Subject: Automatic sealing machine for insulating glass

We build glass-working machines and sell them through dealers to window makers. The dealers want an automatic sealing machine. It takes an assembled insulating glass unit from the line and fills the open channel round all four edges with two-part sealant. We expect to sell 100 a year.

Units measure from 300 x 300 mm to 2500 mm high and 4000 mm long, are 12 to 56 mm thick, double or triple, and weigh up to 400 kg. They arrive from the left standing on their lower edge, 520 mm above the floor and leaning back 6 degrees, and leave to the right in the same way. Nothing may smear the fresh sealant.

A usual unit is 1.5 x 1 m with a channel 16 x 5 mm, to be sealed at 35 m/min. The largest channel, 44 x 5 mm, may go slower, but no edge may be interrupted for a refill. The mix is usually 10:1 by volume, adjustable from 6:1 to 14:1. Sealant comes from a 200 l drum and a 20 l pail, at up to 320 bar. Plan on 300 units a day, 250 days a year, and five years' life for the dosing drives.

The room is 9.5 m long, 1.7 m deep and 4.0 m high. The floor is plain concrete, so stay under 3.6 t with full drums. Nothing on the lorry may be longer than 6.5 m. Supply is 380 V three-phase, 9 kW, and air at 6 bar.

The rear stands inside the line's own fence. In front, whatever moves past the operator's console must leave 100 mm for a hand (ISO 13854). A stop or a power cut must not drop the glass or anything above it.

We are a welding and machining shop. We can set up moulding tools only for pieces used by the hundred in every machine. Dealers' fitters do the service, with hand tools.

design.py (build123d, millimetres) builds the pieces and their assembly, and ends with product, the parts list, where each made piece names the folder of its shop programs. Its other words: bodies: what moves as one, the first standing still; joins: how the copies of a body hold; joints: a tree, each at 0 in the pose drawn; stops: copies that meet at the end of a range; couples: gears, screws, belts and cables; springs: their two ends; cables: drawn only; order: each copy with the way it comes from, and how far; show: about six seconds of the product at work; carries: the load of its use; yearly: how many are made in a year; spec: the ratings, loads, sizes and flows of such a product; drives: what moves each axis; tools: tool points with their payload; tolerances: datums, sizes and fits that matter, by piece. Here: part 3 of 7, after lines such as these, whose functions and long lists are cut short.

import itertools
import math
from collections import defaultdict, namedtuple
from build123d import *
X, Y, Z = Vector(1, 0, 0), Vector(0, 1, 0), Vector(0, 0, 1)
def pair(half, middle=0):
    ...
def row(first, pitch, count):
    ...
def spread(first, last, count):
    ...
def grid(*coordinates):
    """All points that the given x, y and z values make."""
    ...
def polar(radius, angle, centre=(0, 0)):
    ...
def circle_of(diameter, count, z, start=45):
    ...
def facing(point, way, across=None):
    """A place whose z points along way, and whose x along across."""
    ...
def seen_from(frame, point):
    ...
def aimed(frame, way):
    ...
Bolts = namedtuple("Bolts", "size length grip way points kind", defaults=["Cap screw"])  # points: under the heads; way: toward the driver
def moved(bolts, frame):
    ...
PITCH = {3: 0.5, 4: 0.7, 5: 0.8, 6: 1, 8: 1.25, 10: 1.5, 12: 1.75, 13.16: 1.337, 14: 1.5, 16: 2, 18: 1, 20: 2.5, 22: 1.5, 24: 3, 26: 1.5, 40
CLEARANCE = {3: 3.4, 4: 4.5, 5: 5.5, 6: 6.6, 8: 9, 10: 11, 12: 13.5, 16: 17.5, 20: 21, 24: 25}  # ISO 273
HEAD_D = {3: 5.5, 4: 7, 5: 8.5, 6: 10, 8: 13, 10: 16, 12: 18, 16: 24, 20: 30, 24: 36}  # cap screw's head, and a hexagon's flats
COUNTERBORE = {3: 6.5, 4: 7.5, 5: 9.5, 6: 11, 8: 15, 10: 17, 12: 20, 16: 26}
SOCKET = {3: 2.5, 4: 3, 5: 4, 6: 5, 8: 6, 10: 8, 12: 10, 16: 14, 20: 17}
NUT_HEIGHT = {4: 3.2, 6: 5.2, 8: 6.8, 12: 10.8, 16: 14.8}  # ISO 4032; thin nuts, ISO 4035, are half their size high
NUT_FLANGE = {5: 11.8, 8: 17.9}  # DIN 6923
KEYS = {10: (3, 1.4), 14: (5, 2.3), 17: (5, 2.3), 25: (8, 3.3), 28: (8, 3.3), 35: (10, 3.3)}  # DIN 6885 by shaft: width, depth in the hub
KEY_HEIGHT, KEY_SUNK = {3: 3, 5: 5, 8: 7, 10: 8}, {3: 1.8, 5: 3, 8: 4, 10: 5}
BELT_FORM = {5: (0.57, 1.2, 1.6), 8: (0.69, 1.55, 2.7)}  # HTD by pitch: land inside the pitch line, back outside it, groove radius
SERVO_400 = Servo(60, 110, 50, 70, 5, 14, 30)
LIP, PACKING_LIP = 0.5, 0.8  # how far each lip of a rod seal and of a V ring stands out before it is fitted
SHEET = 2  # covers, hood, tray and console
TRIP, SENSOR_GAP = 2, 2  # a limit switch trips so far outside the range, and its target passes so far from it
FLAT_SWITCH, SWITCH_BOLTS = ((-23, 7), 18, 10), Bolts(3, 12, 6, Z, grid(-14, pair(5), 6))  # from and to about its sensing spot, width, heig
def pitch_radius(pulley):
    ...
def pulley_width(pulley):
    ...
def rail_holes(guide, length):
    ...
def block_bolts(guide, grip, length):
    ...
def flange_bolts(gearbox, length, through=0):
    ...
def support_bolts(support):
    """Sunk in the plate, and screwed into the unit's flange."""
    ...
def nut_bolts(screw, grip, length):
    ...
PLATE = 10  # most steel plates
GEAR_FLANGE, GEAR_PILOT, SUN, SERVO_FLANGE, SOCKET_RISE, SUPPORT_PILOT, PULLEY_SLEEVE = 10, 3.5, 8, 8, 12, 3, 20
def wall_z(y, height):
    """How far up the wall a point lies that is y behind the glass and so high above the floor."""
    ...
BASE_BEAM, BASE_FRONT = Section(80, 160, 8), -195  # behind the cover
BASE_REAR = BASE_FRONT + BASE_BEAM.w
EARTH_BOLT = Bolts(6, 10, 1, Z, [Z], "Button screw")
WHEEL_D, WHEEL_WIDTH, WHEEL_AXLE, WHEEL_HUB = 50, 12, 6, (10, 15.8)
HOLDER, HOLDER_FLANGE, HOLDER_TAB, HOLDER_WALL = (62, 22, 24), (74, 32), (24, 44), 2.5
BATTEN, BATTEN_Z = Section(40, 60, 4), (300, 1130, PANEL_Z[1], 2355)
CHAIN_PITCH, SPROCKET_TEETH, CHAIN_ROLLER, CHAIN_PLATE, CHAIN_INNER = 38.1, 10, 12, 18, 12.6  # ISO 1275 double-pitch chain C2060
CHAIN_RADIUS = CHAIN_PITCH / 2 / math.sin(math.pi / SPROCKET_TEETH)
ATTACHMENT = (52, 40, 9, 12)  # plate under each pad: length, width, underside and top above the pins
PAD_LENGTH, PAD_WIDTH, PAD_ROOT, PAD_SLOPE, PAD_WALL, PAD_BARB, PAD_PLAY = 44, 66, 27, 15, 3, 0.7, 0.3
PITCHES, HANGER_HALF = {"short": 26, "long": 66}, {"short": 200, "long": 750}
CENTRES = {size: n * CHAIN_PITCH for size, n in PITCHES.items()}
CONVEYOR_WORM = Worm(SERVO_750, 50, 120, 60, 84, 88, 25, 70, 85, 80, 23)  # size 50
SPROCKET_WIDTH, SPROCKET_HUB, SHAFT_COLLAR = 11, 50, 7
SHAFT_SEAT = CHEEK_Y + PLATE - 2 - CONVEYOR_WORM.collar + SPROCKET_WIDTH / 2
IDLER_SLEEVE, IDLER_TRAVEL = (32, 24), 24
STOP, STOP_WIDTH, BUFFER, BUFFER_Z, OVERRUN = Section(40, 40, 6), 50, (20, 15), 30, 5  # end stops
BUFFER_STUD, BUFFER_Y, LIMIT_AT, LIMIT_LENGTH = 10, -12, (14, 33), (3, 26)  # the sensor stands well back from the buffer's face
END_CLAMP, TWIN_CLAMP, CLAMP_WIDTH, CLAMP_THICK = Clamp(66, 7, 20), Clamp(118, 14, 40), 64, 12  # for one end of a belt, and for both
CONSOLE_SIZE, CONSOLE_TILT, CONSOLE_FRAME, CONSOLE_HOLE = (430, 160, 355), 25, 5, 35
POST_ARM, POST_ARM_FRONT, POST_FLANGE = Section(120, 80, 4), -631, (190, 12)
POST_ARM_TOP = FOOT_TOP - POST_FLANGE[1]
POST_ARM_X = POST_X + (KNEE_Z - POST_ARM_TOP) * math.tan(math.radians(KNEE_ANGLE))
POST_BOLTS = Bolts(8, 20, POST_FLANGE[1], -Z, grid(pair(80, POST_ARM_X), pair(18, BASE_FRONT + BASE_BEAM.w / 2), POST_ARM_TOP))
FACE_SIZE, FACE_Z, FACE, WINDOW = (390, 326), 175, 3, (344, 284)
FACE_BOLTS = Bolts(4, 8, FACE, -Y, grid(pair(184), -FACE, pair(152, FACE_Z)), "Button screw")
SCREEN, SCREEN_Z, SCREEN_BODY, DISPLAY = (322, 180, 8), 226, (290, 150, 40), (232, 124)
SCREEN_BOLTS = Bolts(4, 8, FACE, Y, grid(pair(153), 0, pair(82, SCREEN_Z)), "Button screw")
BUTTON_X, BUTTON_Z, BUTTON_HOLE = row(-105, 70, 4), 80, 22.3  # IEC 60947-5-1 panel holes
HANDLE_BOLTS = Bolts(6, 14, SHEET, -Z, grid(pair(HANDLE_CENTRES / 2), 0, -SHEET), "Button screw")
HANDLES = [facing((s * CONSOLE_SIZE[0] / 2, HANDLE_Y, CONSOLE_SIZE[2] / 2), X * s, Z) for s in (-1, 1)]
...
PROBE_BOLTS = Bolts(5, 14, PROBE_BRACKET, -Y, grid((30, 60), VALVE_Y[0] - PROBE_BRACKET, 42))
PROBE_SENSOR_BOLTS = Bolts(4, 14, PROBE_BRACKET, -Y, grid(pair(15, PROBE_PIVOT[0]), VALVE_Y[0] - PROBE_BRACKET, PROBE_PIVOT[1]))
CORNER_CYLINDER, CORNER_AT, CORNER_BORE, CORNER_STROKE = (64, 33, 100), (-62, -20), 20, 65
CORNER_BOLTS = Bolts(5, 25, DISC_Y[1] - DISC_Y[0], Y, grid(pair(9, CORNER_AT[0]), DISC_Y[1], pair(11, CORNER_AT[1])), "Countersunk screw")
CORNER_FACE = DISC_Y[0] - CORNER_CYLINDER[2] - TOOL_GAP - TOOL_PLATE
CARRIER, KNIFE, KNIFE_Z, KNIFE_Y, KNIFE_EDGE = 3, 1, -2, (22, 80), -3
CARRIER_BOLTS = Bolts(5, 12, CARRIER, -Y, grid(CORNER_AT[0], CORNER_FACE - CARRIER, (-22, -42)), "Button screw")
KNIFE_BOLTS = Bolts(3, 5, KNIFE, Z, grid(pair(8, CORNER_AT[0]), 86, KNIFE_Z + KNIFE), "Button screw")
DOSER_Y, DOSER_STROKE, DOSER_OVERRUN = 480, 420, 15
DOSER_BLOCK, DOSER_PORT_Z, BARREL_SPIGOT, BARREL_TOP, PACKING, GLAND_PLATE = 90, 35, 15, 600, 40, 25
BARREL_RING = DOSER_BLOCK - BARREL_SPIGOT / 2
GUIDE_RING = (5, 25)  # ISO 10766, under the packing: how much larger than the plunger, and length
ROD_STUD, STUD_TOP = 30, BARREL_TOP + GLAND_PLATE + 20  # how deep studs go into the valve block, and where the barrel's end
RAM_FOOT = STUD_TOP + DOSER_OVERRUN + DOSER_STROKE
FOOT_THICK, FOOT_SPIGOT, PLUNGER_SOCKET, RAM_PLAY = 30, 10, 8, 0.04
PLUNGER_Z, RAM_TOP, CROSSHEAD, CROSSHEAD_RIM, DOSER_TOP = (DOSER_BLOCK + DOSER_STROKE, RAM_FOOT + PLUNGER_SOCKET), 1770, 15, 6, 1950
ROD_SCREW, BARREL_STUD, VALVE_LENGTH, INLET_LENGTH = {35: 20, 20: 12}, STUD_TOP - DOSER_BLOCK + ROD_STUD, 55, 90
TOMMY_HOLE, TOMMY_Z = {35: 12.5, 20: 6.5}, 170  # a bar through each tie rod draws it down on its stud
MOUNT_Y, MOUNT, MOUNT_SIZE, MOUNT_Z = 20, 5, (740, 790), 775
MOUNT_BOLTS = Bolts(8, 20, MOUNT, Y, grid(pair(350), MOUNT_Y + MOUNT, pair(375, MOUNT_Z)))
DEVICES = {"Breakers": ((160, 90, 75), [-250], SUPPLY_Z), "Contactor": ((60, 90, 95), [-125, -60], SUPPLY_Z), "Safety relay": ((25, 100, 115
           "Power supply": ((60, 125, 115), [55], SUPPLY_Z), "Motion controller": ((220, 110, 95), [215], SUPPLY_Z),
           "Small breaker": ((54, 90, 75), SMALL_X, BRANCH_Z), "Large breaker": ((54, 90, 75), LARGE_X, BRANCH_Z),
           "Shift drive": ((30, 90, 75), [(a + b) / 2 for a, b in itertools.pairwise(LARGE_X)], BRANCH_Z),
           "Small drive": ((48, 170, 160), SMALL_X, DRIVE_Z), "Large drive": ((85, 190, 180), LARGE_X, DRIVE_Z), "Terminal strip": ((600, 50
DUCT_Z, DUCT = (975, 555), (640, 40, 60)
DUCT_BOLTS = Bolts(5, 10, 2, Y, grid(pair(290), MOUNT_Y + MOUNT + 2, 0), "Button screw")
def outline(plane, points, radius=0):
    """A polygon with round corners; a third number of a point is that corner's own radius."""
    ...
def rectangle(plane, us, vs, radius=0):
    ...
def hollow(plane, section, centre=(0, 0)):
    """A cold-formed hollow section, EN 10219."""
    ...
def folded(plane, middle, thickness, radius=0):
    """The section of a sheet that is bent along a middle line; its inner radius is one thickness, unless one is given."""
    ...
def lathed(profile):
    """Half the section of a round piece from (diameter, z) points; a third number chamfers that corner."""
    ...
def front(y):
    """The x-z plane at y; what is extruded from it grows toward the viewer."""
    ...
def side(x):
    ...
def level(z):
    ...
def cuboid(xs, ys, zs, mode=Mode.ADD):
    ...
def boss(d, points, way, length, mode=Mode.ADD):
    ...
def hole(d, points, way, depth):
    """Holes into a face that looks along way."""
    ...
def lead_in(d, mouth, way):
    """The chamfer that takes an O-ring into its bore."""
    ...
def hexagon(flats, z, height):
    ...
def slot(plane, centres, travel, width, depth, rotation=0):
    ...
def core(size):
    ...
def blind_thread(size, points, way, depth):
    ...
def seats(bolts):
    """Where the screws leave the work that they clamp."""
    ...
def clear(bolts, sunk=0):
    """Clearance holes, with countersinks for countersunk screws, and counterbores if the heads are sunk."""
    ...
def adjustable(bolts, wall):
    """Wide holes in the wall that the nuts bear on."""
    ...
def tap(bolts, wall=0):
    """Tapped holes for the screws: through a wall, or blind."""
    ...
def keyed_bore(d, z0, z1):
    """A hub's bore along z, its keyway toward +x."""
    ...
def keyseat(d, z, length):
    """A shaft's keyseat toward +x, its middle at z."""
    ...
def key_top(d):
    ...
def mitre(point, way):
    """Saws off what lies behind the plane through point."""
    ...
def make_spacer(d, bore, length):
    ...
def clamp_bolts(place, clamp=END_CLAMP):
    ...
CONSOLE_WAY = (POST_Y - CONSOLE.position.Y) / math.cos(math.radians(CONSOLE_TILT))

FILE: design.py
def make_console_flange():
    with BuildPart() as flange:
        extrude(rectangle(level(POST_ARM_TOP), pair(POST_FLANGE[0] / 2, POST_ARM_X), (BASE_FRONT, BASE_REAR), 5), amount=POST_FLANGE[1])
        clear(POST_BOLTS)
    return flange.part


def make_console_shell():
    width, depth, height = CONSOLE_SIZE
    low, high, rear = SHEET / 2, height - SHEET / 2, depth - SHEET / 2
    with BuildPart() as shell:
        extrude(folded(side(SHEET - width / 2), [(CONSOLE_FRAME, low), (rear, low), (rear, high), (CONSOLE_FRAME, high)], SHEET), amount=width - 2 * SHEET)
        hole(CONSOLE_HOLE, grid(0, CONSOLE_WAY, SHEET), Z, SHEET)  # cable way
    return shell.part


def make_console_side():
    width, depth, height = CONSOLE_SIZE
    with BuildPart() as plate:
        extrude(outline(side(width / 2), [(CONSOLE_FRAME, 0), (depth, 0, 2 * SHEET), (depth, height, 2 * SHEET), (CONSOLE_FRAME, height)]), amount=-SHEET)
        clear(moved(HANDLE_BOLTS, HANDLES[1]))
    return plate.part


def make_console_frame():
    with BuildPart() as frame:
        extrude(rectangle(front(0), pair(CONSOLE_SIZE[0] / 2), (0, CONSOLE_SIZE[2]), 1), amount=-CONSOLE_FRAME)
        extrude(rectangle(front(0), pair(WINDOW[0] / 2), pair(WINDOW[1] / 2, FACE_Z), 5), amount=-CONSOLE_FRAME, mode=Mode.SUBTRACT)
        tap(FACE_BOLTS, CONSOLE_FRAME)
    return frame.part


def make_console_face():
    with BuildPart() as face:
        extrude(rectangle(front(0), pair(FACE_SIZE[0] / 2), pair(FACE_SIZE[1] / 2, FACE_Z), 5), amount=FACE)
        extrude(rectangle(front(0), pair(SCREEN_BODY[0] / 2 + 1), pair(SCREEN_BODY[1] / 2 + 1, SCREEN_Z), 2), amount=FACE, mode=Mode.SUBTRACT)
        hole(BUTTON_HOLE, grid(BUTTON_X, 0, BUTTON_Z), Y, FACE)
        clear(FACE_BOLTS)
        clear(SCREEN_BOLTS)
    return face.part


# ================================================================ column
def column_side(top):
    """A side plate's outline, standing level on the column's flange."""
    return [(y, wall_z(y, COLUMN_FOOT)) for y in COLUMN_Y] + [(y, top) for y in COLUMN_Y[::-1]]


def make_column_flange():
    xs, ys, thickness = COLUMN_FLANGE
    with BuildPart() as flange:
        extrude(rectangle(level(COLUMN_FOOT), xs, ys, 8), amount=-thickness)
        extrude(rectangle(level(COLUMN_FOOT), *IDLER_WINDOW, 5), amount=-thickness, mode=Mode.SUBTRACT)
        hole(DOWEL[0], COLUMN_DOWELS, Z, thickness)
        clear(COLUMN_BOLTS)
    return flange.part


def make_column_tube():
    with BuildPart() as tube:
        extrude(hollow(level(COLUMN_TUBE_Z[0]), COLUMN, (COLUMN_LEFT + COLUMN.w / 2, sum(COLUMN_Y) / 2)), amount=COLUMN_TUBE_Z[1] - COLUMN_TUBE_Z[0])
    return tube.part


def stop_switch(stop):
    """The place of a stop's limit switch: under the dog's way, just past the end of the range."""
    return Pos(stop.buffer[1] + stop.overrun - TRIP, 0, 0) * Rot(0, 0, stop.turn)


def stop_screws(stop, places):
    return [moved(bolts, place) for place in places for bolts in (stop.bolts, moved(SWITCH_BOLTS, stop_switch(stop)))]


def make_stop_block(stop):
    with BuildPart() as block:
        cuboid((-stop.length, 0), pair(stop.width / 2), (0, stop.height))
        clear(stop.bolts, stop.height - stop.bolts.grip)
        blind_thread(stop.stud, [Z * stop.axis], X, BUFFER_STUD + 1)
    return block.part


def make_rail_plate():
    with BuildPart() as plate:
        extrude(outline(side(COLUMN_LEFT), column_side(COLUMN_TOP)), amount=COLUMN_X - COLUMN_LEFT)
        hole(SMALL_PIN[0], RAIL_PINS, -X, RAIL_PLATE)
        for bolts in (*[moved(LIFT_RAIL_BOLTS, rail) for rail in LIFT_RAILS], *stop_screws(LIFT_STOP, LIFT_STOPS)):
            tap(bolts, RAIL_PLATE)
        tap(LIFT_IDLER_BOLT, RAIL_PLATE)
        hole(11, [seen_from(stop, X * LIMIT_WAY) for stop in LIFT_STOPS], -X, RAIL_PLATE)  # cable ways
    return plate.part


def make_foot_cheek():
    with BuildPart() as cheek:
        extrude(outline(side(COLUMN_RIGHT), column_side(COLUMN_TUBE_Z[0])), amount=-RAIL_PLATE)
        clear(LIFT_IDLER_BOLT)
    return cheek.part


def make_motor_cheek():
    near, far, low = COLUMN_Y[0] + PLATE, LIFT_PULLEY_Y + LIFT_PLANET.wing + 16, LIFT_TOP - 62
    foot, wall = COLUMN_TUBE_Z[1], COLUMN_Y[1] - COLUMN.wall
    tongue = [(wall - 80, foot), (wall - 20, foot - 60), (wall, foot - 60), (wall, foot)]  # welded inside the tube's rear wall
    with BuildPart() as cheek:
        extrude(outline(side(MOTOR_CHEEK_X), [(near, foot), *tongue, (COLUMN_Y[1], foot), (COLUMN_Y[1], low, 5), (far, low, 5), (far, COLUMN_TOP), (near, COLUMN_TOP)]), amount=RAIL_PLATE)
        for width, points in ((LIFT_PLANET.pilot + 0.5, [LIFT_GEAR.position]), (CLEARANCE[LIFT_PLANET.screw], moved(LIFT_GEAR_BOLTS, LIFT_GEAR).points)):
            slot(side(MOTOR_CHEEK_X), [(p.Y, p.Z + sum(LIFT_TENSION) / 2) for p in points], LIFT_TENSION[1] - LIFT_TENSION[0], width, RAIL_PLATE, 90)
    return cheek.part


def make_column_front(top):
    xs = (COLUMN_LEFT, COLUMN_RIGHT if top else COLUMN_RIGHT - RAIL_PLATE)
    zs = (COLUMN_TUBE_Z[1], COLUMN_TOP) if top else (wall_z(COLUMN_Y[0] + PLATE, COLUMN_FOOT), COLUMN_TUBE_Z[0])
    with BuildPart() as plate:
        extrude(rectangle(front(COLUMN_Y[0]), xs, zs), amount=-PLATE)
        tap(BALANCER_BOLTS, PLATE)
    return plate.part


def make_column_cap():
    with BuildPart() as cap:
        extrude(rectangle(level(COLUMN_TOP), (COLUMN_X - 6, COLUMN_RIGHT + 10), (COLUMN_Y[0] - 10, COLUMN_Y[1] + 50), 6), amount=COLUMN_CAP)
    return cap.part


def make_column_stay():
    with BuildPart() as stay:
        extrude(hollow(front(STAY_END), STAY, (STAY_X, BATTEN_Z[3])), amount=STAY_END - STAY_Y - PLATE)
    return stay.part


def make_stay_plate():
    with BuildPart() as plate:
        extrude(rectangle(front(STAY_Y), pair(58, STAY_X), pair(BATTEN.h / 2, BATTEN_Z[3]), 5), amount=-PLATE)
        clear(STAY_BOLTS)
    return plate.part


# ================================================================ head
def make_lift_plate():
    with BuildPart() as plate:
        cuboid((LIFT_PLATE_X, LIFT_PLATE_X + LIFT_PLATE), (LIFT_PLATE_FRONT, LIFT_BELT_BACK), pair(LIFT_PLATE_HALF))
        for bolts in (*[moved(LIFT_BLOCK_BOLTS, block) for block in LIFT_BLOCKS], DOG_BOLT, BALANCE_BOLTS):
            clear(bolts, LIFT_PLATE)
        for bolts in (*[moved(TRAVERSE_RAIL_BOLTS, rail) for rail in TRAVERSE_RAILS], *stop_screws(TRAVERSE_STOP, TRAVERSE_STOPS), REAR_BOLTS):
            tap(bolts)
    return plate.part


def make_stop_dog():
    x = LIFT_PLATE_X + LIFT_PLATE
    with BuildPart() as dog:
        cuboid((x, COLUMN_X - FLAT_SWITCH[2] - SENSOR_GAP), pair(STOP_WIDTH / 2, sum(COLUMN_Y) / 2), pair(DOG / 2))
        tap(DOG_BOLT)
    return dog.part


def make_slide_dog():
    near, far = SLIDE_X + SLIDE, LIFT_PLATE_X - FLAT_SWITCH[2] - SENSOR_GAP
    with BuildPart() as dog:
        cuboid((near, far), pair(DOG / 2, sum(SLIDE_Y) / 2), pair(DOG / 2, SLIDE_DOG_Z))
        tap(SLIDE_DOG_BOLTS, far - near)
    return dog.part


def make_tie_post():
    thickness, length, height = TIE_POST
    with BuildPart() as post:
        cuboid(pair(thickness / 2, TIE_POST_X), (LIFT_BELT_BACK + REAR_PLATE, LIFT_BELT_BACK + REAR_PLATE + length), pair(height / 2))
        clear(TIE_POST_BOLTS)
        hole(LIFT_CHAIN_BOLTS.size, [Vector(TIE_POST_X + thickness / 2, p.Y, 0) for p in LIFT_CHAIN_BOLTS.points], X, thickness)
    return post.part


def make_balance_link():
    x = LIFT_PLATE_X + LIFT_PLATE
    with BuildPart() as link:
        cuboid((x, x + BALANCE_REACH), pair(15, BALANCER_Y), pair(35))
        clear(BALANCE_BOLTS)
    return link.part


def make_rear_plate():
    """Holds the lift belt's clamp, the ball screw's bearing and the traverse motor."""
    (sx, sz), (mx, mz), left, right, m = SCREW_AT, TRAVERSE_MOTOR_AT, LIFT_PLATE_X - 25, LIFT_BELT_X + CLAMP_WIDTH / 2, 36
    low, high = pair(TWIN_CLAMP.length / 2 + 4, LIFT_CLAMP_Z)
    points = [(right, high), (left, high), (left, sz + 32), (sx - 30, sz + 32), (mx - m, mz + m), (mx - m, mz - m), (mx + m, mz - m), (LIFT_PLATE_X + 35, sz - 20), (LIFT_PLATE_X + 60, low), (right, low)]
    with BuildPart() as plate:
        extrude(outline(front(LIFT_BELT_BACK), points, 10), amount=-REAR_PLATE)
        hole(TRAVERSE_SUPPORT.pilot + 0.02, [SCREW_PLACE.position], -Y, REAR_PLATE)
        hole(SERVO_400.pilot + BELT_PLAY, [TRAVERSE_MOTOR.position], -Y, REAR_PLATE)
        clear(REAR_BOLTS)
        clear(clamp_bolts(LIFT_CLAMP, TWIN_CLAMP))
        clear(moved(support_bolts(TRAVERSE_SUPPORT), SCREW_PLACE), REAR_PLATE)
        tap(TIE_POST_BOLTS, REAR_PLATE)
        tap(moved(EARTH_BOLT, LIFT_LUG), REAR_PLATE)
        adjustable(moved(TRAVERSE_MOTOR_BOLTS, TRAVERSE_MOTOR), REAR_PLATE)
    return plate.part


def make_cross_slide():
    with BuildPart() as slide:
        cuboid((SLIDE_X, SLIDE_X + SLIDE), SLIDE_Y, SLIDE_Z)
        for bolts in (*[moved(SLIDE_BOLTS, block) for block in TRAVERSE_BLOCKS], HOUSING_BOLTS):
            clear(bolts, SLIDE)
        clear(SLIDE_DOG_BOLTS)
        hole(DOWEL[0], HOUSING_DOWELS, -X, SLIDE)
    return slide.part


def stop_pin_at(which, y):
    x, z = polar(STOP_PIN_RADIUS, STOP_PIN_ANGLES[which])
    return Vector(x, y, z)


def make_spindle_housing():
    with BuildPart() as housing:
        cuboid((-HOUSING_HALF, SLIDE_X), HOUSING_Y, pair(HOUSING_HALF))
        hole(HOUSING_BORE, [Y * HOUSING_Y[0]], -Y, HOUSING_Y[1] - HOUSING_Y[0])
        for y, way in zip(HOUSING_Y, (-Y, Y)):
            hole(BEARING[1], [Y * y], way, BEARING[2])
        tap(HOUSING_BOLTS)
        tap(HEAD_PLATE_BOLTS)
        hole(DOWEL[0], HOUSING_DOWELS, X, DOWEL[1] / 2)
        hole(STOP_PIN[0], [stop_pin_at(1, HOUSING_Y[0])], -Y, 12)
        tap(HOSE_CUP_BOLTS)
    return housing.part


def make_head_plate():
    """Carries the nozzle's drive, the mixer's bracket, the ball nut, the valves and the mast."""
    (sx, sz), mx, right, left = SCREW_AT, TURN_MOTOR_AT[0], SLIDE_X - 1, MIXER_BOLTS.points[0].X - 12
    points = [(left, -BRACKET_HALF), (-HOUSING_HALF, -52), (sx - 35, -58), (sx - 35, sz - 33), (right, sz - 33), (right, 186), (sx, 186), (36, 150), (22, 150), (22, HEAD_TOP), (mx - 34, HEAD_TOP), (mx - 34, 105), (left, BRACKET_HALF)]
    with BuildPart() as plate:
        extrude(outline(front(HOUSING_Y[1]), points, 5), amount=-HEAD_PLATE)
        for d, place in ((BEARING[1] + 2, Pos(0, HOUSING_Y[1], 0)), (TURN_PLANET.pilot + BELT_PLAY, TURN_GEAR), (TRAVERSE_SCREW.nut + 0.5, TRAVERSE_NUT * Pos(0, 0, HEAD_PLATE))):
            hole(d, [place.position], -Y, HEAD_PLATE)
        clear(HEAD_PLATE_BOLTS, HEAD_PLATE)
        adjustable(moved(TURN_GEAR_BOLTS, TURN_GEAR), HEAD_PLATE)
        for bolts in (moved(TRAVERSE_NUT_BOLTS, TRAVERSE_NUT), MIXER_BOLTS, HEAD_VALVE_BOLTS):
            tap(bolts, HEAD_PLATE)
        blind_thread(8, grid((MAST_X, LOW_SENSOR_X), HOUSING_Y[1] + HEAD_PLATE / 2, HEAD_TOP), Z, 14)
    return plate.part


def make_sensor_mast():
    with BuildPart() as mast:
        boss(MAST[0], [Vector()], Z, MAST[1])
        blind_thread(8, [Vector()], -Z, 16)
        blind_thread(8, [Z * MAST[1]], Z, 12)
    return mast.part


ALONG_Y = facing((0, 0, 0), Y, X)  # turns a round piece's z to the spindle's axis
PULLEY_SEAT = pair(pulley_width(SPINDLE_PULLEY) / 2, TURN_BELT_Y)
SPINDLE_KEY, SPINDLE_NECK = (TURN_BELT_Y + 1, 18), PULLEY_SEAT[1] + 2
SPINDLE_THREAD = (HOUSING_Y[1] - 2, PULLEY_SEAT[0])  # M40 x 1.5


def make_spindle():
    pilot, flange, seat, back = DISC_PILOT - 0.02, DISC_Y[1] + SPINDLE_FLANGE[1], SPINDLE_PULLEY.bore, SPINDLE_NECK
    socket = DISC_Y[0] + FEED_SPIGOT[1] + 1
    with BuildPart() as spindle:
        revolve(lathed([(FEED_SPIGOT[0], DISC_Y[0], 1), (pilot, DISC_Y[0], 0.5), (pilot, DISC_Y[1]), (SPINDLE_FLANGE[0], DISC_Y[1], 0.5), (SPINDLE_FLANGE[0], flange, 0.5), (50, flange), (50, SPINDLE_SHOULDER, 0.5),
                        (BEARING[0], SPINDLE_SHOULDER), (BEARING[0], PULLEY_SEAT[0], 1), (seat, PULLEY_SEAT[0]), (seat, back, 0.5), (SPINDLE_TAIL, back), (SPINDLE_TAIL, SPINDLE_END, 1.5),
                        (SPINDLE_BORE, SPINDLE_END), (SPINDLE_BORE, socket), (FEED_SPIGOT[0], socket)]), Axis.Z)
        tap(moved(DISC_BOLTS, ALONG_Y.inverse()), SPINDLE_FLANGE[1])
        blind_thread(BASE_PORT, [Z * SPINDLE_END], Z, PORT_DEPTH)
        keyseat(seat, *SPINDLE_KEY)
    return spindle.part


def make_mixer_bracket():
    (left, right), y = BRACKET_SPAN, HEAD_PLATE_REAR + BRACKET / 2
    with BuildPart() as bracket:
        extrude(folded(level(-BRACKET_HALF), [(right, y), (left + BRACKET / 2, y), (left + BRACKET / 2, SWIVEL_PORT + BRACKET_HALF)], BRACKET, 1.5 * BRACKET), amount=2 * BRACKET_HALF)
        hole(MIXER_BUSH, grid(left, SWIVEL_PORT, 0), -X, BRACKET)
        clear(MIXER_BOLTS)
    return bracket.part


def spiral_end(k, y):
    x, z = polar(*SPIRAL[k])
    return Vector(x, y, z)


def make_hose_cup():
    rim, back = DISC_Y[1] + 1, HOUSING_Y[0]
    with BuildPart() as cup:
        boss(HOSE_CUP, [Y * rim], Y, back - rim)
        hole(HOSE_CUP - 2 * CUP_WALL, [Y * rim], -Y, back - rim - CUP_FLOOR)
        hole(BEARING[1] + 2, [Y * back], Y, CUP_FLOOR)
        hole(CUP_ENTRY, [spiral_end(0, back)], Y, CUP_FLOOR)
        clear(HOSE_CUP_BOLTS)
    return cup.part


def make_mixer_tube():
    d, bore, length = MIXER
    with BuildPart() as tube:
        revolve(lathed([(bore, -MIXER_END), (MIXER_THREAD, -MIXER_END, 1), (MIXER_THREAD, -RELIEF), (23.5, -RELIEF), (23.5, 0), (d, 0, 0.5), (d, length, 0.5),
                        (23.5, length), (23.5, length + RELIEF), (MIXER_THREAD, length + RELIEF), (MIXER_THREAD, length + MIXER_END, 1), (bore, length + MIXER_END)]), Axis.Z)
    return tube.part


def make_mixing_block():
    """The base comes in from below; the hardener is shot into the middle of its stream."""
    length, half = MIXING_BLOCK[0], MIXING_BLOCK[1] / 2
    bottom = grid(MIXING_INLET, 0, -half)
    with BuildPart() as block:
        cuboid((-length, 0), pair(half), pair(half))
        hole(11, [Vector()], X, 8 - MIXING_INLET)
        hole(4.2, [X * -length], -X, length)
        blind_thread(MIXER_THREAD, [Vector()], X, MIXER_PORT)
        blind_thread(SMALL_PORT, [X * -length], -X, PORT_DEPTH)
        blind_thread(BASE_PORT, bottom, -Z, PORT_DEPTH)
        hole(10, bottom, -Z, half)
    return block.part

def make_rotary_disc():
    thickness = DISC_Y[1] - DISC_Y[0]
    with BuildPart() as disc:
        boss(DISC_D, [Y * DISC_Y[0]], Y, thickness)
        hole(DISC_PILOT, [Y * DISC_Y[0]], -Y, thickness)
        hole(STOP_PIN[0], [stop_pin_at(0, DISC_Y[0])], -Y, thickness)
        hole(DISC_WAY[0], [spiral_end(1, DISC_Y[0])], -Y, thickness)
        clear(DISC_BOLTS, thickness)
        clear(CORNER_BOLTS)
        tap(VALVE_BOLTS, thickness)
    return disc.part


FEED_LENGTH = DISC_Y[0] - VALVE_Y[1]
FEED_RINGS = (-FEED_SPIGOT[1] / 2, FEED_LENGTH + FEED_SPIGOT[1] / 2)


def ring_groove(d, z, dry):
    """Profile points of a groove for an O-ring of 2 mm cord at z, and for its back-up ring; dry: 1 or -1, the way along z that leads out of the sealant."""
    low, high = sorted((z - dry * RING_ROOM / 2, z + dry * (RING_ROOM / 2 + BACK_UP)))
    return [(d, low), (d - 2 * RING_DEPTH, low), (d - 2 * RING_DEPTH, high), (d, high)]


def make_feed_tube():
    d, reach = FEED_SPIGOT[0] - 0.05, FEED_SPIGOT[1]
    with BuildPart() as tube:
        revolve(lathed([(11, -reach), (d, -reach, 1), *ring_groove(d, FEED_RINGS[0], 1), (d, 0.25), (FEED_TUBE, 0.25), (FEED_TUBE, FEED_LENGTH - 0.25), (d, FEED_LENGTH - 0.25),
                        *ring_groove(d, FEED_RINGS[1], -1), (d, FEED_LENGTH + reach, 1), (11, FEED_LENGTH + reach)]), Axis.Z)
    return tube.part


def make_valve_post():
    return make_spacer(POST_D, CLEARANCE[8], FEED_LENGTH)


def make_valve_block():
    near, far = VALVE_Y
    outlet, stem, plug = grid(NOZZLE_X, near, 0), grid(NOZZLE_X, far, 0), grid(VALVE_X[1], FEED_GALLERY + 1, 0)
    with BuildPart() as block:
        cuboid(VALVE_X, VALVE_Y, pair(VALVE_HALF))
        hole(FEED_SPIGOT[0], [Y * far], Y, FEED_SPIGOT[1] + 1)
        lead_in(FEED_SPIGOT[0], Y * far, Y)
        hole(11, [Y * far], Y, far - FEED_GALLERY + 5)
        hole(ARM_SPIGOT, outlet, -Y, ARM_REACH[1] + 1)
        lead_in(ARM_SPIGOT, outlet[0], -Y)
        hole(13, outlet, -Y, 34)
        hole(SMALL_PIN[0], ARM_PINS[1:], -Y, SMALL_PIN[1] / 2 + 1)
        hole(NEEDLE_D + 0.2, stem, Y, far - near)
        hole(NEEDLE_SEAL[0], stem, Y, NEEDLE_SEAL[1] + 1)
        hole(10, plug, X, 13)
        hole(core(10), plug, X, VALVE_X[1])
        clear(VALVE_BOLTS)
        tap(NEEDLE_BOLTS)
        tap(ARM_BOLTS)
        tap(PROBE_BOLTS)
    return block.part


def make_needle_gland():
    mouth = grid(NOZZLE_X, VALVE_Y[1] + GLAND, 0)
    with BuildPart() as gland:
        cuboid(pair(NEEDLE_CYLINDER[0] / 2, NOZZLE_X), (VALVE_Y[1], VALVE_Y[1] + GLAND), pair(NEEDLE_CYLINDER[0] / 2))
        hole(NEEDLE_ROD_D + 3, mouth, Y, GLAND - 4)
        hole(NEEDLE_D + 0.2, mouth, Y, GLAND)
        hole(4.2, grid(NOZZLE_X, VALVE_Y[1] + GLAND / 2, -NEEDLE_CYLINDER[0] / 2), -Z, NEEDLE_CYLINDER[0] / 2)  # what passes the seal weeps out here
        clear(NEEDLE_BOLTS)
    return gland.part


ARM_AXIS = facing(X * NOZZLE_X, Y, X)
NEEDLE_Y = VALVE_Y[0] + ARM_REACH[1]  # the seat
ARM_RINGS = (NOZZLE_Y[1] - ARM_REACH[0] / 2, VALVE_Y[0] + ARM_REACH[1] / 2)
NEEDLE_ROD = VALVE_Y[1] + GLAND - 7 - NEEDLE_STROKE  # the end of the cylinder's rod, shut


def make_needle():
    """Screwed into the cylinder's rod with thread lock."""
    end = NEEDLE_ROD + NEEDLE_THREAD
    with BuildPart() as needle:
        revolve(lathed([(0, NEEDLE_Y - 2), (NEEDLE_SEAT - 4, NEEDLE_Y - 2), (NEEDLE_D, NEEDLE_Y + (NEEDLE_D - NEEDLE_SEAT) / 2), (NEEDLE_D, end, 0.8), (0, end)]), Axis.Z)
    return needle.part


def make_nozzle_arm():
    d, near, far, tip, local = ARM_SPIGOT - 0.04, NOZZLE_Y[1], VALVE_Y[0], NOZZLE_Y[1] - ARM_REACH[0], ARM_AXIS.inverse()
    with BuildPart() as arm:
        revolve(lathed([(ARM_BORE, tip), (d, tip, 1), *ring_groove(d, ARM_RINGS[0], 1), (d, near), (NOZZLE_ARM, near, 0.5), (NOZZLE_ARM, far, 0.5), (d, far), *ring_groove(d, ARM_RINGS[1], -1),
                        (d, NEEDLE_Y, 1), (NEEDLE_SEAT, NEEDLE_Y), (NEEDLE_SEAT, NEEDLE_Y - 6), (ARM_BORE, NEEDLE_Y - 6)]), Axis.Z)
        clear(moved(ARM_BOLTS, local), far - near - ARM_BOLTS.grip)
        tap(moved(NOZZLE_BOLTS, local))
        for pin, way in zip(ARM_PINS, (-Z, Z)):
            hole(SMALL_PIN[0], [seen_from(local, pin)], way, SMALL_PIN[1] / 2)
    return arm.part


def make_nozzle():
    """Two outlets fill both cavities of a triple unit at once."""
    half, mouth, outlets, pins = NOZZLE_ARM / 2, grid(NOZZLE_X, NOZZLE_Y[1], 0), *[grid(NOZZLE_FACE, ys, 0) for ys in (NOZZLE_OUTLETS, SLIPPER_PINS)]
    upper = [(NOZZLE_X + half, half, 4), (NOZZLE_X - 9, half), (NOZZLE_FACE, SLIPPER_HALF)]
    with BuildPart() as nozzle:
        extrude(outline(front(NOZZLE_Y[1]), [(x, -z, *r) for x, z, *r in upper[::-1]] + upper), amount=NOZZLE_Y[1] - NOZZLE_Y[0])
        hole(ARM_SPIGOT, mouth, Y, ARM_REACH[0] + 1)
        lead_in(ARM_SPIGOT, mouth[0], Y)
        hole(ARM_BORE, mouth, Y, NOZZLE_Y[1] - NOZZLE_OUTLETS[0] + 3)
        hole(SMALL_PIN[0], ARM_PINS[:1], Y, SMALL_PIN[1] / 2 + 1)
        hole(OUTLET[1], outlets, -X, OUTLET_SUNK)
        hole(OUTLET[0], outlets, -X, NOZZLE_X - NOZZLE_FACE)
        blind_thread(SLIPPER_SCREW[1], pins, -X, OUTLET_SUNK + 11)
        hole(SHOE_SPRING["outer"] + 0.5, pins, -X, OUTLET_SUNK)
        clear(NOZZLE_BOLTS)
    return nozzle.part


def make_nozzle_shoe():
    """Slides on the glass edges, and in and out on the outlets' bushes and two shoulder screws."""
    (face, back), heads = SLIPPER_X, NOZZLE_FACE + OUTLET_SUNK - SLIPPER_SCREW[2]
    with BuildPart() as shoe:
        extrude(outline(front(SLIPPER_PINS[1] + 9), [(face, -SLIPPER_HALF, 2), (back, -SLIPPER_HALF), (back, SLIPPER_HALF), (face, SLIPPER_HALF, 2)]), amount=SLIPPER_PINS[1] - SLIPPER_PINS[0] + 18)
        hole(OUTLET[0], grid(back, NOZZLE_OUTLETS, 0), X, back - face)
        hole(OUTLET[1] + 0.1, grid(back, NOZZLE_OUTLETS, 0), X, OUTLET[2] - OUTLET_SUNK + 0.5)
        hole(SLIPPER_SCREW[0] + 0.2, grid(face, SLIPPER_PINS, 0), -X, back - face)
        hole(HEAD_D[SLIPPER_SCREW[0]] + 0.5, grid(face, SLIPPER_PINS, 0), -X, heads - face)
    return shoe.part


def make_shoe_spring():
    return make_ring(SHOE_SPRING["outer"] - 2 * SHOE_SPRING["wire"], SHOE_SPRING["outer"], SHOE_SPRING["fitted_length"])


def make_probe_bracket():
    x, z = PROBE_PIVOT
    with BuildPart() as bracket:
        extrude(outline(front(VALVE_Y[0]), [(x - 10, 32), (x + 40, 32), (x + 40, 54), (x + 23, z + 15), (x - 23, z + 15), (x - 23, z - 15)], 4), amount=PROBE_BRACKET)
        hole(11, grid(x, VALVE_Y[0], z), Y, PROBE_BRACKET)
        clear(PROBE_BOLTS)
        clear(PROBE_SENSOR_BOLTS)
    return bracket.part


PROBE_PATH = [Vector(PROBE_PIVOT[0], VALVE_Y[0] + 12, PROBE_PIVOT[1]), *[Vector(x, NOZZLE_OUTLETS[1], z) for x, z in (PROBE_PIVOT, PROBE_TIP)]]
PROBE_BEND = 15


def make_depth_probe():
    """A finger that trails on the spacer just ahead of the nozzle."""
    with BuildPart() as probe:
        with BuildLine():
            FilletPolyline(*PROBE_PATH, radius=PROBE_BEND)
        with BuildSketch(Plane(PROBE_PATH[0], z_dir=Y)):
            Circle(PROBE_D / 2)
        sweep()
    return probe.part


def make_corner_plate():
    y, z = CORNER_FACE - CARRIER / 2, KNIFE_Z - CARRIER / 2
    with BuildPart() as plate:
        extrude(folded(side(CORNER_AT[0] - CORNER_CYLINDER[1] / 2), [(y, -52), (y, z), (KNIFE_Y[0], z)], CARRIER), amount=CORNER_CYLINDER[1])
        clear(CARRIER_BOLTS)
        tap(KNIFE_BOLTS, CARRIER)
    return plate.part


KNIFE_BEVEL = 20


def make_corner_knife():
    """Closes the finished edge at a corner, and cuts the bead as it draws back."""
    left, right = pair(CORNER_CYLINDER[1] / 2, CORNER_AT[0])
    with BuildPart() as knife:
        extrude(outline(level(KNIFE_Z), [(left, KNIFE_Y[0]), (KNIFE_EDGE, KNIFE_Y[0]), (KNIFE_EDGE, KNIFE_Y[1]), (right, KNIFE_Y[1]), (right, KNIFE_Y[1] + 11), (left, KNIFE_Y[1] + 11)]), amount=KNIFE)
        clear(KNIFE_BOLTS)
        mitre((KNIFE_EDGE, 0, KNIFE_Z + KNIFE), aimed(Rot(0, -KNIFE_BEVEL, 0), Z))
    return knife.part


# ================================================================ dosers, each about its plunger's axis on the deck
def anchor_bolts(d):
    return Bolts(d.anchor, {10: 110, 8: 100}[d.anchor], DOSER_BLOCK, Z, grid(pair(d.block / 2 - 1.5 * d.anchor), pair(d.rods / 2), DOSER_BLOCK))


def stud_points(d, z):
    return circle_of(2 * d.studs, 4, z, 0)


def rod_points(d, z):
    return grid(pair(d.rods), pair(d.rods), z)


def rod_bolts(d):
    size = ROD_SCREW[d.rod]
    return Bolts(size, {20: 70, 12: 35}[size], d.plate, Z, rod_points(d, DOSER_TOP + d.plate))


def plunger_bolt(d):
    top = RAM_FOOT + FOOT_THICK + FOOT_SPIGOT
    return Bolts(d.stud, {16: 60, 8: 50}[d.stud], top - PLUNGER_Z[1], Z, [Z * top])


def foot_bolts(d):
    return Bolts(d.screw.screw, {8: 50, 6: 40}[d.screw.screw], FOOT_THICK, -Z, circle_of(d.screw.circle, 4, RAM_FOOT))


def doser_nut(d):
    return facing((0, 0, RAM_TOP + CROSSHEAD), -Z, X)


def doser_nut_bolts(d):
    return nut_bolts(d.screw, d.screw.flange_t + CROSSHEAD, {8: 60, 6: 40}[d.screw.screw])


def doser_gear_bolts(d):
    return flange_bolts(d.gearbox, {10: 25, 5: 20}[d.gearbox.screw])


def doser_switches(d):
    """On a free tie rod, looking at the crosshead's rim just past each end of the stroke."""
    return [facing(p, Z, (1, -1, 0)) for p in grid(-d.rods, d.rods, (RAM_TOP - DOSER_STROKE - TRIP, RAM_TOP + CROSSHEAD + TRIP))]


DOSER_SCREW = facing((0, 0, DOSER_TOP), -Z, X)


def doser_ports(d):
    """Thread, mouth and direction of the inlet, the outlet, the pressure sensor's port and the relief valve's."""
    return [(size, way * (d.block / 2) + Z * DOSER_PORT_Z, way) for size, way in ((d.port, Y), (d.port, -Y), (SMALL_PORT, X), (SMALL_PORT, -X))]


def make_doser_block(d):
    top, (passage, branch) = [Z * DOSER_BLOCK], (13, 11) if d.port == BASE_PORT else (7, 9)
    with BuildPart() as block:
        cuboid(pair(d.block / 2), pair(d.block / 2), (0, DOSER_BLOCK))
        hole(d.packing, top, Z, BARREL_SPIGOT + 1)
        lead_in(d.packing, top[0], Z)
        hole(passage + 2, top, Z, DOSER_BLOCK - DOSER_PORT_Z + 8)
        for size, mouth, way in doser_ports(d):
            blind_thread(size, [mouth], way, PORT_DEPTH)
            hole(passage if way.Y else branch, [mouth], way, d.block / 2)
        blind_thread(d.stud, stud_points(d, DOSER_BLOCK), Z, ROD_STUD + 2)
        blind_thread(ROD_SCREW[d.rod], rod_points(d, DOSER_BLOCK), Z, ROD_STUD + 2)
        clear(anchor_bolts(d))
    return block.part


def make_doser_barrel(d):
    spigot, foot, floor = d.packing - 0.05, DOSER_BLOCK - BARREL_SPIGOT, BARREL_TOP - PACKING
    ring, seat = d.plunger + GUIDE_RING[0], floor - GUIDE_RING[1]
    with BuildPart() as barrel:
        revolve(lathed([(d.bore, foot), (spigot, foot, 1), *ring_groove(spigot, BARREL_RING, 1), (spigot, DOSER_BLOCK), (d.barrel, DOSER_BLOCK, 0.5), (d.barrel, BARREL_TOP, 0.5),
                        (d.packing, BARREL_TOP, 1), (d.packing, floor), (ring, floor), (ring, seat), (d.bore, seat)]), Axis.Z)
    return barrel.part


def barrel_stud_threads(d):
    """From and to, along the stud."""
    return (0, ROD_STUD + 5), (BARREL_STUD - 30, BARREL_STUD)


def make_barrel_stud(d):
    with BuildPart() as stud:
        revolve(lathed([(0, 0), (d.stud, 0, 1), (d.stud, BARREL_STUD, 1), (0, BARREL_STUD)]), Axis.Z)
    return stud.part


def make_gland_plate(d):
    top = BARREL_TOP + GLAND_PLATE
    with BuildPart() as plate:
        boss(2 * d.studs + 3 * d.stud, [Z * BARREL_TOP], Z, GLAND_PLATE)
        hole(d.plunger + 1, [Z * top], Z, GLAND_PLATE)
        hole(CLEARANCE[d.stud], stud_points(d, top), Z, GLAND_PLATE)
    return plate.part


def make_plunger(d):
    with BuildPart() as plunger:
        revolve(lathed([(0, PLUNGER_Z[0]), (d.plunger, PLUNGER_Z[0], 2), (d.plunger, PLUNGER_Z[1], 0.5), (0, PLUNGER_Z[1])]), Axis.Z)
        tap(plunger_bolt(d))
    return plunger.part


def make_ram(d):
    """A tube that the ball screw runs into; its two seats centre the ball nut and the foot."""
    low, seat = RAM_FOOT + FOOT_THICK, d.screw.nut + RAM_PLAY
    lower, upper = low + FOOT_SPIGOT + 1, RAM_TOP + CROSSHEAD + d.screw.flange_t - d.screw.nut_length - 1
    with BuildPart() as ram:
        revolve(lathed([(seat, low, 0.5), (d.ram, low, 0.5), (d.ram, RAM_TOP, 0.5), (seat, RAM_TOP, 0.5), (seat, upper), (d.ram_bore, upper), (d.ram_bore, lower), (seat, lower)]), Axis.Z)
        tap(moved(doser_nut_bolts(d), doser_nut(d)))
        tap(foot_bolts(d))
    return ram.part


def make_ram_foot(d):
    """Its spigot stands in the ram, and its socket centres the plunger."""
    socket, bolt, face = d.plunger + RAM_PLAY, CLEARANCE[d.stud], RAM_FOOT + FOOT_THICK
    with BuildPart() as foot:
        revolve(lathed([(socket, RAM_FOOT, 0.5), (d.ram, RAM_FOOT, 1), (d.ram, face), (d.screw.nut, face), (d.screw.nut, face + FOOT_SPIGOT, 1),
                        (bolt, face + FOOT_SPIGOT), (bolt, PLUNGER_Z[1]), (socket, PLUNGER_Z[1])]), Axis.Z)
        clear(foot_bolts(d))
    return foot.part


def make_crosshead(d):
    """Slides on two of the tie rods, and so keeps the ball nut from turning."""
    top, ends = RAM_TOP + CROSSHEAD, rod_points(d, RAM_TOP + CROSSHEAD)[::3]
    with BuildPart() as crosshead:
        with BuildSketch(level(RAM_TOP)):
            Circle(d.ram / 2 + CROSSHEAD_RIM)
            SlotCenterToCenter((ends[0] - ends[1]).length, d.bush + 18, 45)
        extrude(amount=CROSSHEAD)
        hole(d.screw.nut + 0.5, [Z * top], Z, CROSSHEAD)
        hole(d.bush, ends, Z, CROSSHEAD)
        clear(moved(doser_nut_bolts(d), doser_nut(d)))
    return crosshead.part


def make_tie_rod(d):
    with BuildPart() as rod:
        boss(d.rod, [Z * DOSER_BLOCK], Z, DOSER_TOP - DOSER_BLOCK)
        blind_thread(ROD_SCREW[d.rod], [Z * DOSER_BLOCK], -Z, ROD_STUD + 3)
        tap(rod_bolts(d)._replace(points=[Z * (DOSER_TOP + d.plate)]))
        hole(TOMMY_HOLE[d.rod], grid(d.rod / 2, 0, TOMMY_Z), X, d.rod)
    return rod.part


def doser_gear(d):
    return Pos(0, 0, DOSER_TOP + d.plate)


def make_doser_top(d):
    with BuildPart() as plate:
        cuboid(pair(d.block / 2), pair(d.block / 2), (DOSER_TOP, DOSER_TOP + d.plate))
        hole(d.support.pilot + 0.05, [doser_gear(d).position], Z, d.plate)
        hole(d.gearbox.pilot + 0.05, [doser_gear(d).position], Z, 4)
        clear(rod_bolts(d))
        clear(moved(support_bolts(d.support), DOSER_SCREW), d.plate)
        tap(moved(doser_gear_bolts(d), doser_gear(d)), d.plate)
    return plate.part


def device_bolts(height):
    return Bolts(5, 10, 3, Y, grid(0, 3, pair(height / 2 + 8)), "Button screw")


def device_places(name):
    _, xs, z = DEVICES[name]
    return [Pos(x, MOUNT_Y + MOUNT, z) for x in xs]


def make_mounting_plate():
    with BuildPart() as plate:
        extrude(rectangle(front(MOUNT_Y), pair(MOUNT_SIZE[0] / 2), pair(MOUNT_SIZE[1] / 2, MOUNT_Z), 5), amount=-MOUNT)
        clear(MOUNT_BOLTS)
        for name, (size, *_) in DEVICES.items():
            for place in device_places(name):
                tap(moved(device_bolts(size[1]), place), MOUNT)
        for z in DUCT_Z:
            tap(moved(DUCT_BOLTS, Pos(0, 0, z)), MOUNT)
    return plate.part


# ================================================================ bought: fasteners and seals
def threads(bolts, wall=0):
    """The tapped holes that a bought part offers to these screws."""
    return [thread(bolts.size, p, -bolts.way, wall or bolts.length - bolts.grip + 1, False) for p in seats(bolts)]


def thread(size, start, way, length, male=True, pitch=None):
    return {"male": male, "d": size, "pitch": pitch or PITCH[size], "from": list(Vector(start)), "to": list(Vector(start) + way * length)}


def tapped(bolts):
    hole(bolts.size, seats(bolts), bolts.way, bolts.length - bolts.grip + 1)


def make_turned(profile):
    with BuildPart() as part:
        revolve(lathed(profile), Axis.Z)
    return part.part


def make_screw(kind, size, length):
    with BuildPart() as screw:
        boss(size, [Vector()], -Z, length)
        if kind == "Hexagon screw":
            hexagon(HEAD_D[size], 0, 0.625 * size)
            return screw.part
        top, key = {"Cap screw": (size, SOCKET[size]), "Button screw": (0.55 * size, 0.64 * size), "Countersunk screw": (0, 0.62 * size)}[kind]
        if kind == "Cap screw":
            boss(HEAD_D[size], [Vector()], Z, top)
        elif kind == "Button screw":
            d = {3: 5.7, 4: 7.6, 5: 9.5, 6: 10.5}[size]
            revolve(lathed([(0, 0), (d, 0), (d, 0.15 * size), (0.78 * d, 0.42 * size), (0.45 * d, top), (0, top)]), Axis.Z)
        else:
            revolve(lathed([(0, 0), (2.24 * size, 0), (0, -1.12 * size)]), Axis.Z)
        with BuildSketch(level(top)):
            RegularPolygon(key / 2, 6, major_radius=False)
        extrude(amount=-0.4 * size, mode=Mode.SUBTRACT)
    return screw.part


def make_nut(size, height=0, flats=0):
    with BuildPart() as nut:
        hexagon(flats or HEAD_D[size], 0, height or NUT_HEIGHT[size])
        hole(size, [Vector()], -Z, height or NUT_HEIGHT[size])
    return nut.part


def make_flange_nut(size):
    with BuildPart() as nut:
        hexagon({5: 8, 8: 13}[size], 0, size)
        boss(NUT_FLANGE[size], [Vector()], Z, size / 6)
        hole(size, [Vector()], -Z, size)
    return nut.part


def make_carriage_bolt():
    """DIN 603 M8; its square neck runs in a slot."""
    with BuildPart() as bolt:
        revolve(lathed([(0, -LIFT_GEAR_BOLTS.length), (8, -LIFT_GEAR_BOLTS.length), (8, 0), (20.6, 0), (20.6, 1), (15, 3.5), (7, 4.9), (0, 4.9)]), Axis.Z)
        cuboid(pair(4.25), pair(4.25), (-5, 0))
    return bolt.part


def make_grommet(d, bore, sheet):
    """About the face that it is pushed in from."""
    lip = d + 5
    return make_turned([(bore, -sheet - 2), (lip - 2, -sheet - 2), (lip - 2, -sheet), (d, -sheet), (d, 0), (lip, 0), (lip, 2), (bore, 2)])


def make_earth_lug():
    with BuildPart() as lug:
        boss(12, [Vector()], Z, EARTH_BOLT.grip)
        cuboid((0, 10), pair(3), (0, EARTH_BOLT.grip))
        cuboid((8, 20), pair(3.5), (0, 7))
        clear(EARTH_BOLT)
    return lug.part


def make_stud(size, length):
    return make_turned([(0, 0), (size, 0), (size, -length), (0, -length)])


def make_dowel(d, length):
    return make_turned([(0, 0), (d, 0, 0.8), (d, length, 0.8), (0, length)])


def make_ring(bore, d, length):
    return make_turned([(bore, 0), (d, 0), (d, length), (bore, length)])


def make_shoulder_screw(shoulder, size, length):
    """ISO 7379, about the end of its shoulder."""
    d, (reach, head, height, socket) = shoulder - 0.02, {16: (18, 24, 11, 9), 6: (9.5, 10, 4.5, 3.4)}[shoulder]
    return make_turned([(0, -reach), (size, -reach), (size, 0), (d, 0), (d, length), (head, length), (head, length + height, height / 11), (socket, length + height), (socket, length + height / 2), (0, length + height / 2)])


def make_eye_bolt():
    """DIN 580 M10."""
    with BuildPart() as eye:
        boss(10, [Vector()], -Z, 17)
        boss(25, [Vector()], Z, 8)
        with Locations(facing(Z * 22.6, Y)):
            Torus(17.5, 4.9)
    return eye.part


def make_key(width, length):
    """DIN 6885 A."""
    with BuildPart() as key:
        with BuildSketch():
            SlotOverall(length, width)
        extrude(amount=KEY_HEIGHT[width])
    return key.part


def make_lock_nut(size, d, height):
    with BuildPart() as nut:
        revolve(lathed([(size, 0), (d, 0, 1.5), (d, height, 0.5), (size, height)]), Axis.Z)
        with PolarLocations(d / 2, 4):
            Box(d / 12, d / 8, 2 * height, mode=Mode.SUBTRACT)
    return nut.part


def make_o_ring(d):
    """For a bore of d; toward +z, the dry side, it beds in its back-up ring."""
    bore, seat = d - 2 * RING_DEPTH, 0.9
    with BuildPart() as ring:
        Torus(bore / 2 + 1, 1)
        revolve(lathed([(bore, seat), (d, seat), (d, seat + BACK_UP), (bore, seat + BACK_UP)]), Axis.Z)
    return ring.part


def make_rod_seal(bore, d, length):
    """A U-cup, its lips as they stand when free; they open toward +z."""
    middle, wall = (bore + d) / 2, (d - bore) / 3
    inner = [(bore + 0.2, 0), (bore + 0.2, 0.4 * length), (bore - 2 * LIP, 0.8 * length), (bore - 2 * LIP, 0.9 * length), (bore, length), (bore + wall, length)]
    return make_turned([*inner[::-1], *[(2 * middle - across, z) for across, z in inner], (middle, 0.55 * length)])


def make_packing(bore, d):
    """Four V rings between their two end rings, the lips as they stand when free."""
    lips = [(bore, 0), *[p for z in spread(8, PACKING - 12, 4) for p in ((bore, z), (bore - 2 * PACKING_LIP, z + 0.5), (bore - 2 * PACKING_LIP, z + 2), (bore, z + 5))], (bore, PACKING)]
    return make_turned([*lips[::-1], *[(bore + d - across, z) for across, z in lips]])


# ================================================================ bought: guides, chains, belts and wheels
def rail_section(plane, guide, play=0):
    w, h = guide.width / 2 + play, guide.height
    half = [(w, 0), (w, 0.3 * h), (w - guide.width / 8, 0.42 * h), (w - guide.width / 8, 0.62 * h), (w, 0.74 * h), (w, h + play)]
    return outline(plane, half + [(-y, z) for y, z in half[::-1]])


def make_rail(guide, length):
    with BuildPart() as rail:
        extrude(rail_section(side(-length / 2), guide), amount=length)
        mouths = grid(rail_holes(guide, length), 0, guide.height)
        hole(guide.bore, mouths, Z, guide.height)
        hole(COUNTERBORE[guide.screw], mouths, Z, guide.sink)
    return rail.part


def block_holes(guide):
    return block_bolts(guide, 0, guide.block_screw + (guide.size == 30))


def make_rail_block(guide):
    length, half, gap = guide.block_length, guide.block_width / 2, guide.top / 7
    with BuildPart() as block:
        cuboid(pair(length / 3), pair(half), (gap, guide.top))
        cuboid(pair(length / 2), pair(half - 0.5), (gap, guide.top - 1))  # end caps with wipers
        extrude(rail_section(side(-length / 2), guide, 0.1), amount=length, mode=Mode.SUBTRACT)
        tapped(block_holes(guide))
    return block.part


def chain_links(size):
    """The middle of each link, z outward; even links carry the pads."""
    count, centres, step = PITCHES[size], CENTRES[size], 360 / SPROCKET_TEETH
    half = [(x, CHAIN_RADIUS) for x in row(0, CHAIN_PITCH, count)] + [polar(CHAIN_RADIUS, a, (centres, 0)) for a in row(90, -step, SPROCKET_TEETH // 2)]
    pins = [Vector(x, 0, z) for x, z in half + [(centres - x, -z) for x, z in half]]
    return [facing((p + q) / 2, (q - p).cross(Y), q - p) for p, q in zip(pins, pins[1:] + pins[:1])]


def make_chain_link(outer):
    inside, pins = CHAIN_INNER / 2 + 2.6 * outer, grid(pair(CHAIN_PITCH / 2), 0, 0)
    length, width, low, high = ATTACHMENT
    with BuildPart() as link:
        with BuildSketch(front(-inside), front(inside + 2.4)):
            SlotCenterToCenter(CHAIN_PITCH, CHAIN_PLATE - 0.4 * (not outer))
        extrude(amount=2.4)
        boss(6 if outer else CHAIN_ROLLER, [p - Y * inside for p in pins], Y, 2 * inside)
        if outer:
            cuboid(pair(length / 2), pair(width / 2), (low, high))
            for s in (-1, 1):  # ears that hold the pad endways
                cuboid((s * length / 2, s * (PAD_LENGTH + PAD_PLAY) / 2), pair(width / 2 + PAD_WALL), (low, high))
        else:
            hole(6.1, [p + Y * CHAIN_INNER for p in pins], Y, 2 * CHAIN_INNER)
    return link.part.solid()


def make_chain(size):
    links = make_chain_link(True), make_chain_link(False)
    return Part(Compound([links[k % 2].moved(place) for k, place in enumerate(chain_links(size))]).wrapped)


def bearing_room(d, z0, z1, play=0):
    """The outline of a sleeve with a row of balls at z = 0."""
    d, big, half = d + 2 * play, d + 12 + 2 * play, 4 + play
    return [(d, z0), (d, -half), (big, -half), (big, half), (d, half), (d, z1)]


def make_idler_sleeve(d, bore, z0, z1):
    return make_turned([(bore + 0.2, z0), *bearing_room(d, z0, z1), (bore + 0.2, z1)])


def make_sprocket(driven):
    half, seat = SPROCKET_WIDTH / 2, CHAIN_ROLLER / 2 + 0.04
    with BuildPart() as sprocket:
        with BuildSketch(level(-half)):
            Circle(CHAIN_RADIUS + 4.5)
            with PolarLocations(CHAIN_RADIUS, SPROCKET_TEETH, 90):
                Circle(seat, mode=Mode.SUBTRACT)
                Polygon((-2, -seat + 0.5), (7, -seat - 4), (7, seat + 4), (-2, seat - 0.5), align=None, mode=Mode.SUBTRACT)
        extrude(amount=SPROCKET_WIDTH)
        if driven:
            boss(SPROCKET_HUB, [Z * -half], Z, SHAFT_SEAT)
            keyed_bore(CONVEYOR_WORM.bore, -half, SHAFT_SEAT - half)
        else:
            boss(SPROCKET_HUB + 10, [Z * -10], Z, 20)
            revolve(lathed([(0, -10), *bearing_room(IDLER_SLEEVE[0], -10, 10, 0.05), (0, 10)]), Axis.Z, mode=Mode.SUBTRACT)
    return sprocket.part


def set_screw(pulley):
    """Size and length of the screw that bears on a pulley's key, and the place of its top."""
    size, length = (6, 10) if pulley.pitch == 8 else (4, 4)
    return size, length, facing(X * (key_top(pulley.bore) + length), X)


def pulley_thread(pulley):
    floor = pulley.bore / 2 + KEYS[pulley.bore][1]
    return [thread(set_screw(pulley)[0], X * floor, X, pitch_radius(pulley) - pulley.pitch / 2 - floor, False)]


def make_pulley(pulley, idler=False):
    land, _, groove = BELT_FORM[pulley.pitch]
    half, d, rim = pulley_width(pulley) / 2, 2 * (pitch_radius(pulley) - land), 2 * pitch_radius(pulley) + pulley.pitch
    cheek = pulley.belt / 2 + 1 if pulley.flanged else half
    with BuildPart() as wheel:
        with BuildSketch(level(-cheek)):
            Circle(d / 2)
            with PolarLocations(d / 2 - groove / 4, pulley.teeth, 180 / pulley.teeth):
                Circle(groove, mode=Mode.SUBTRACT)
        extrude(amount=2 * cheek)
        if pulley.flanged:
            boss(rim, grid(0, 0, (-half, cheek)), Z, half - cheek)
        if idler:
            revolve(lathed([(0, -half), *bearing_room(PULLEY_SLEEVE, -half, half, 0.05), (0, half)]), Axis.Z, mode=Mode.SUBTRACT)
        else:
            keyed_bore(pulley.bore, -half, half)
            boss(set_screw(pulley)[0], [Vector()], X, rim, Mode.SUBTRACT)
    return wheel.part


def make_belt(first, second, centres):
    """From a pulley at the origin to one along x."""
    land, back, _ = BELT_FORM[first.pitch]
    a = math.degrees(math.acos((pitch_radius(first) - pitch_radius(second)) / centres))
    with BuildPart() as belt:
        with BuildSketch():
            for out, mode in ((back, Mode.ADD), (-land, Mode.SUBTRACT)):
                with BuildLine():
                    near = CenterArc((0, 0), pitch_radius(first) + out, a, 360 - 2 * a)
                    far = CenterArc((centres, 0), pitch_radius(second) + out, -a, 2 * a)
                    Line(near @ 1, far @ 0)
                    Line(far @ 1, near @ 0)
                make_face(mode=mode)
        extrude(amount=first.belt / 2, both=True)
    return belt.part


def make_wall_wheel():
    """Its hub keeps the tyre clear of the holder's walls."""
    rim, hub, axle = WHEEL_WIDTH / 2, WHEEL_HUB[1] / 2, HOLDER[1] / 2 - 0.1
    half = [(WHEEL_D, rim, 2), (WHEEL_HUB[0], rim), (WHEEL_HUB[0], hub), (WHEEL_AXLE, hub), (WHEEL_AXLE, axle), (0, axle)]
    return make_turned([(d, -z, *chamfer) for d, z, *chamfer in half[::-1]] + half)


def make_bearing_cone():
    bore, d, width, cup = BEARING
    return make_turned([(bore, 0), (51, 0), (51, 2), (62.9, 2), (62.9, width - cup), (56.9, width - 1), (48, width - 1), (bore, width - 1)])


def make_bearing_cup():
    bore, d, width, cup = BEARING
    return make_turned([(63, width - cup), (d, width - cup, 0.5), (d, width, 0.5), (57, width), (57, width - 1)])


def make_nilos_ring():
    (bore, _, width, cup), (d, sheet) = BEARING, NILOS
    return make_turned([(bore, -sheet), (d, -sheet), (d, width - cup), (d - 2 * sheet, width - cup), (d - 2 * sheet, 0), (bore, 0)])
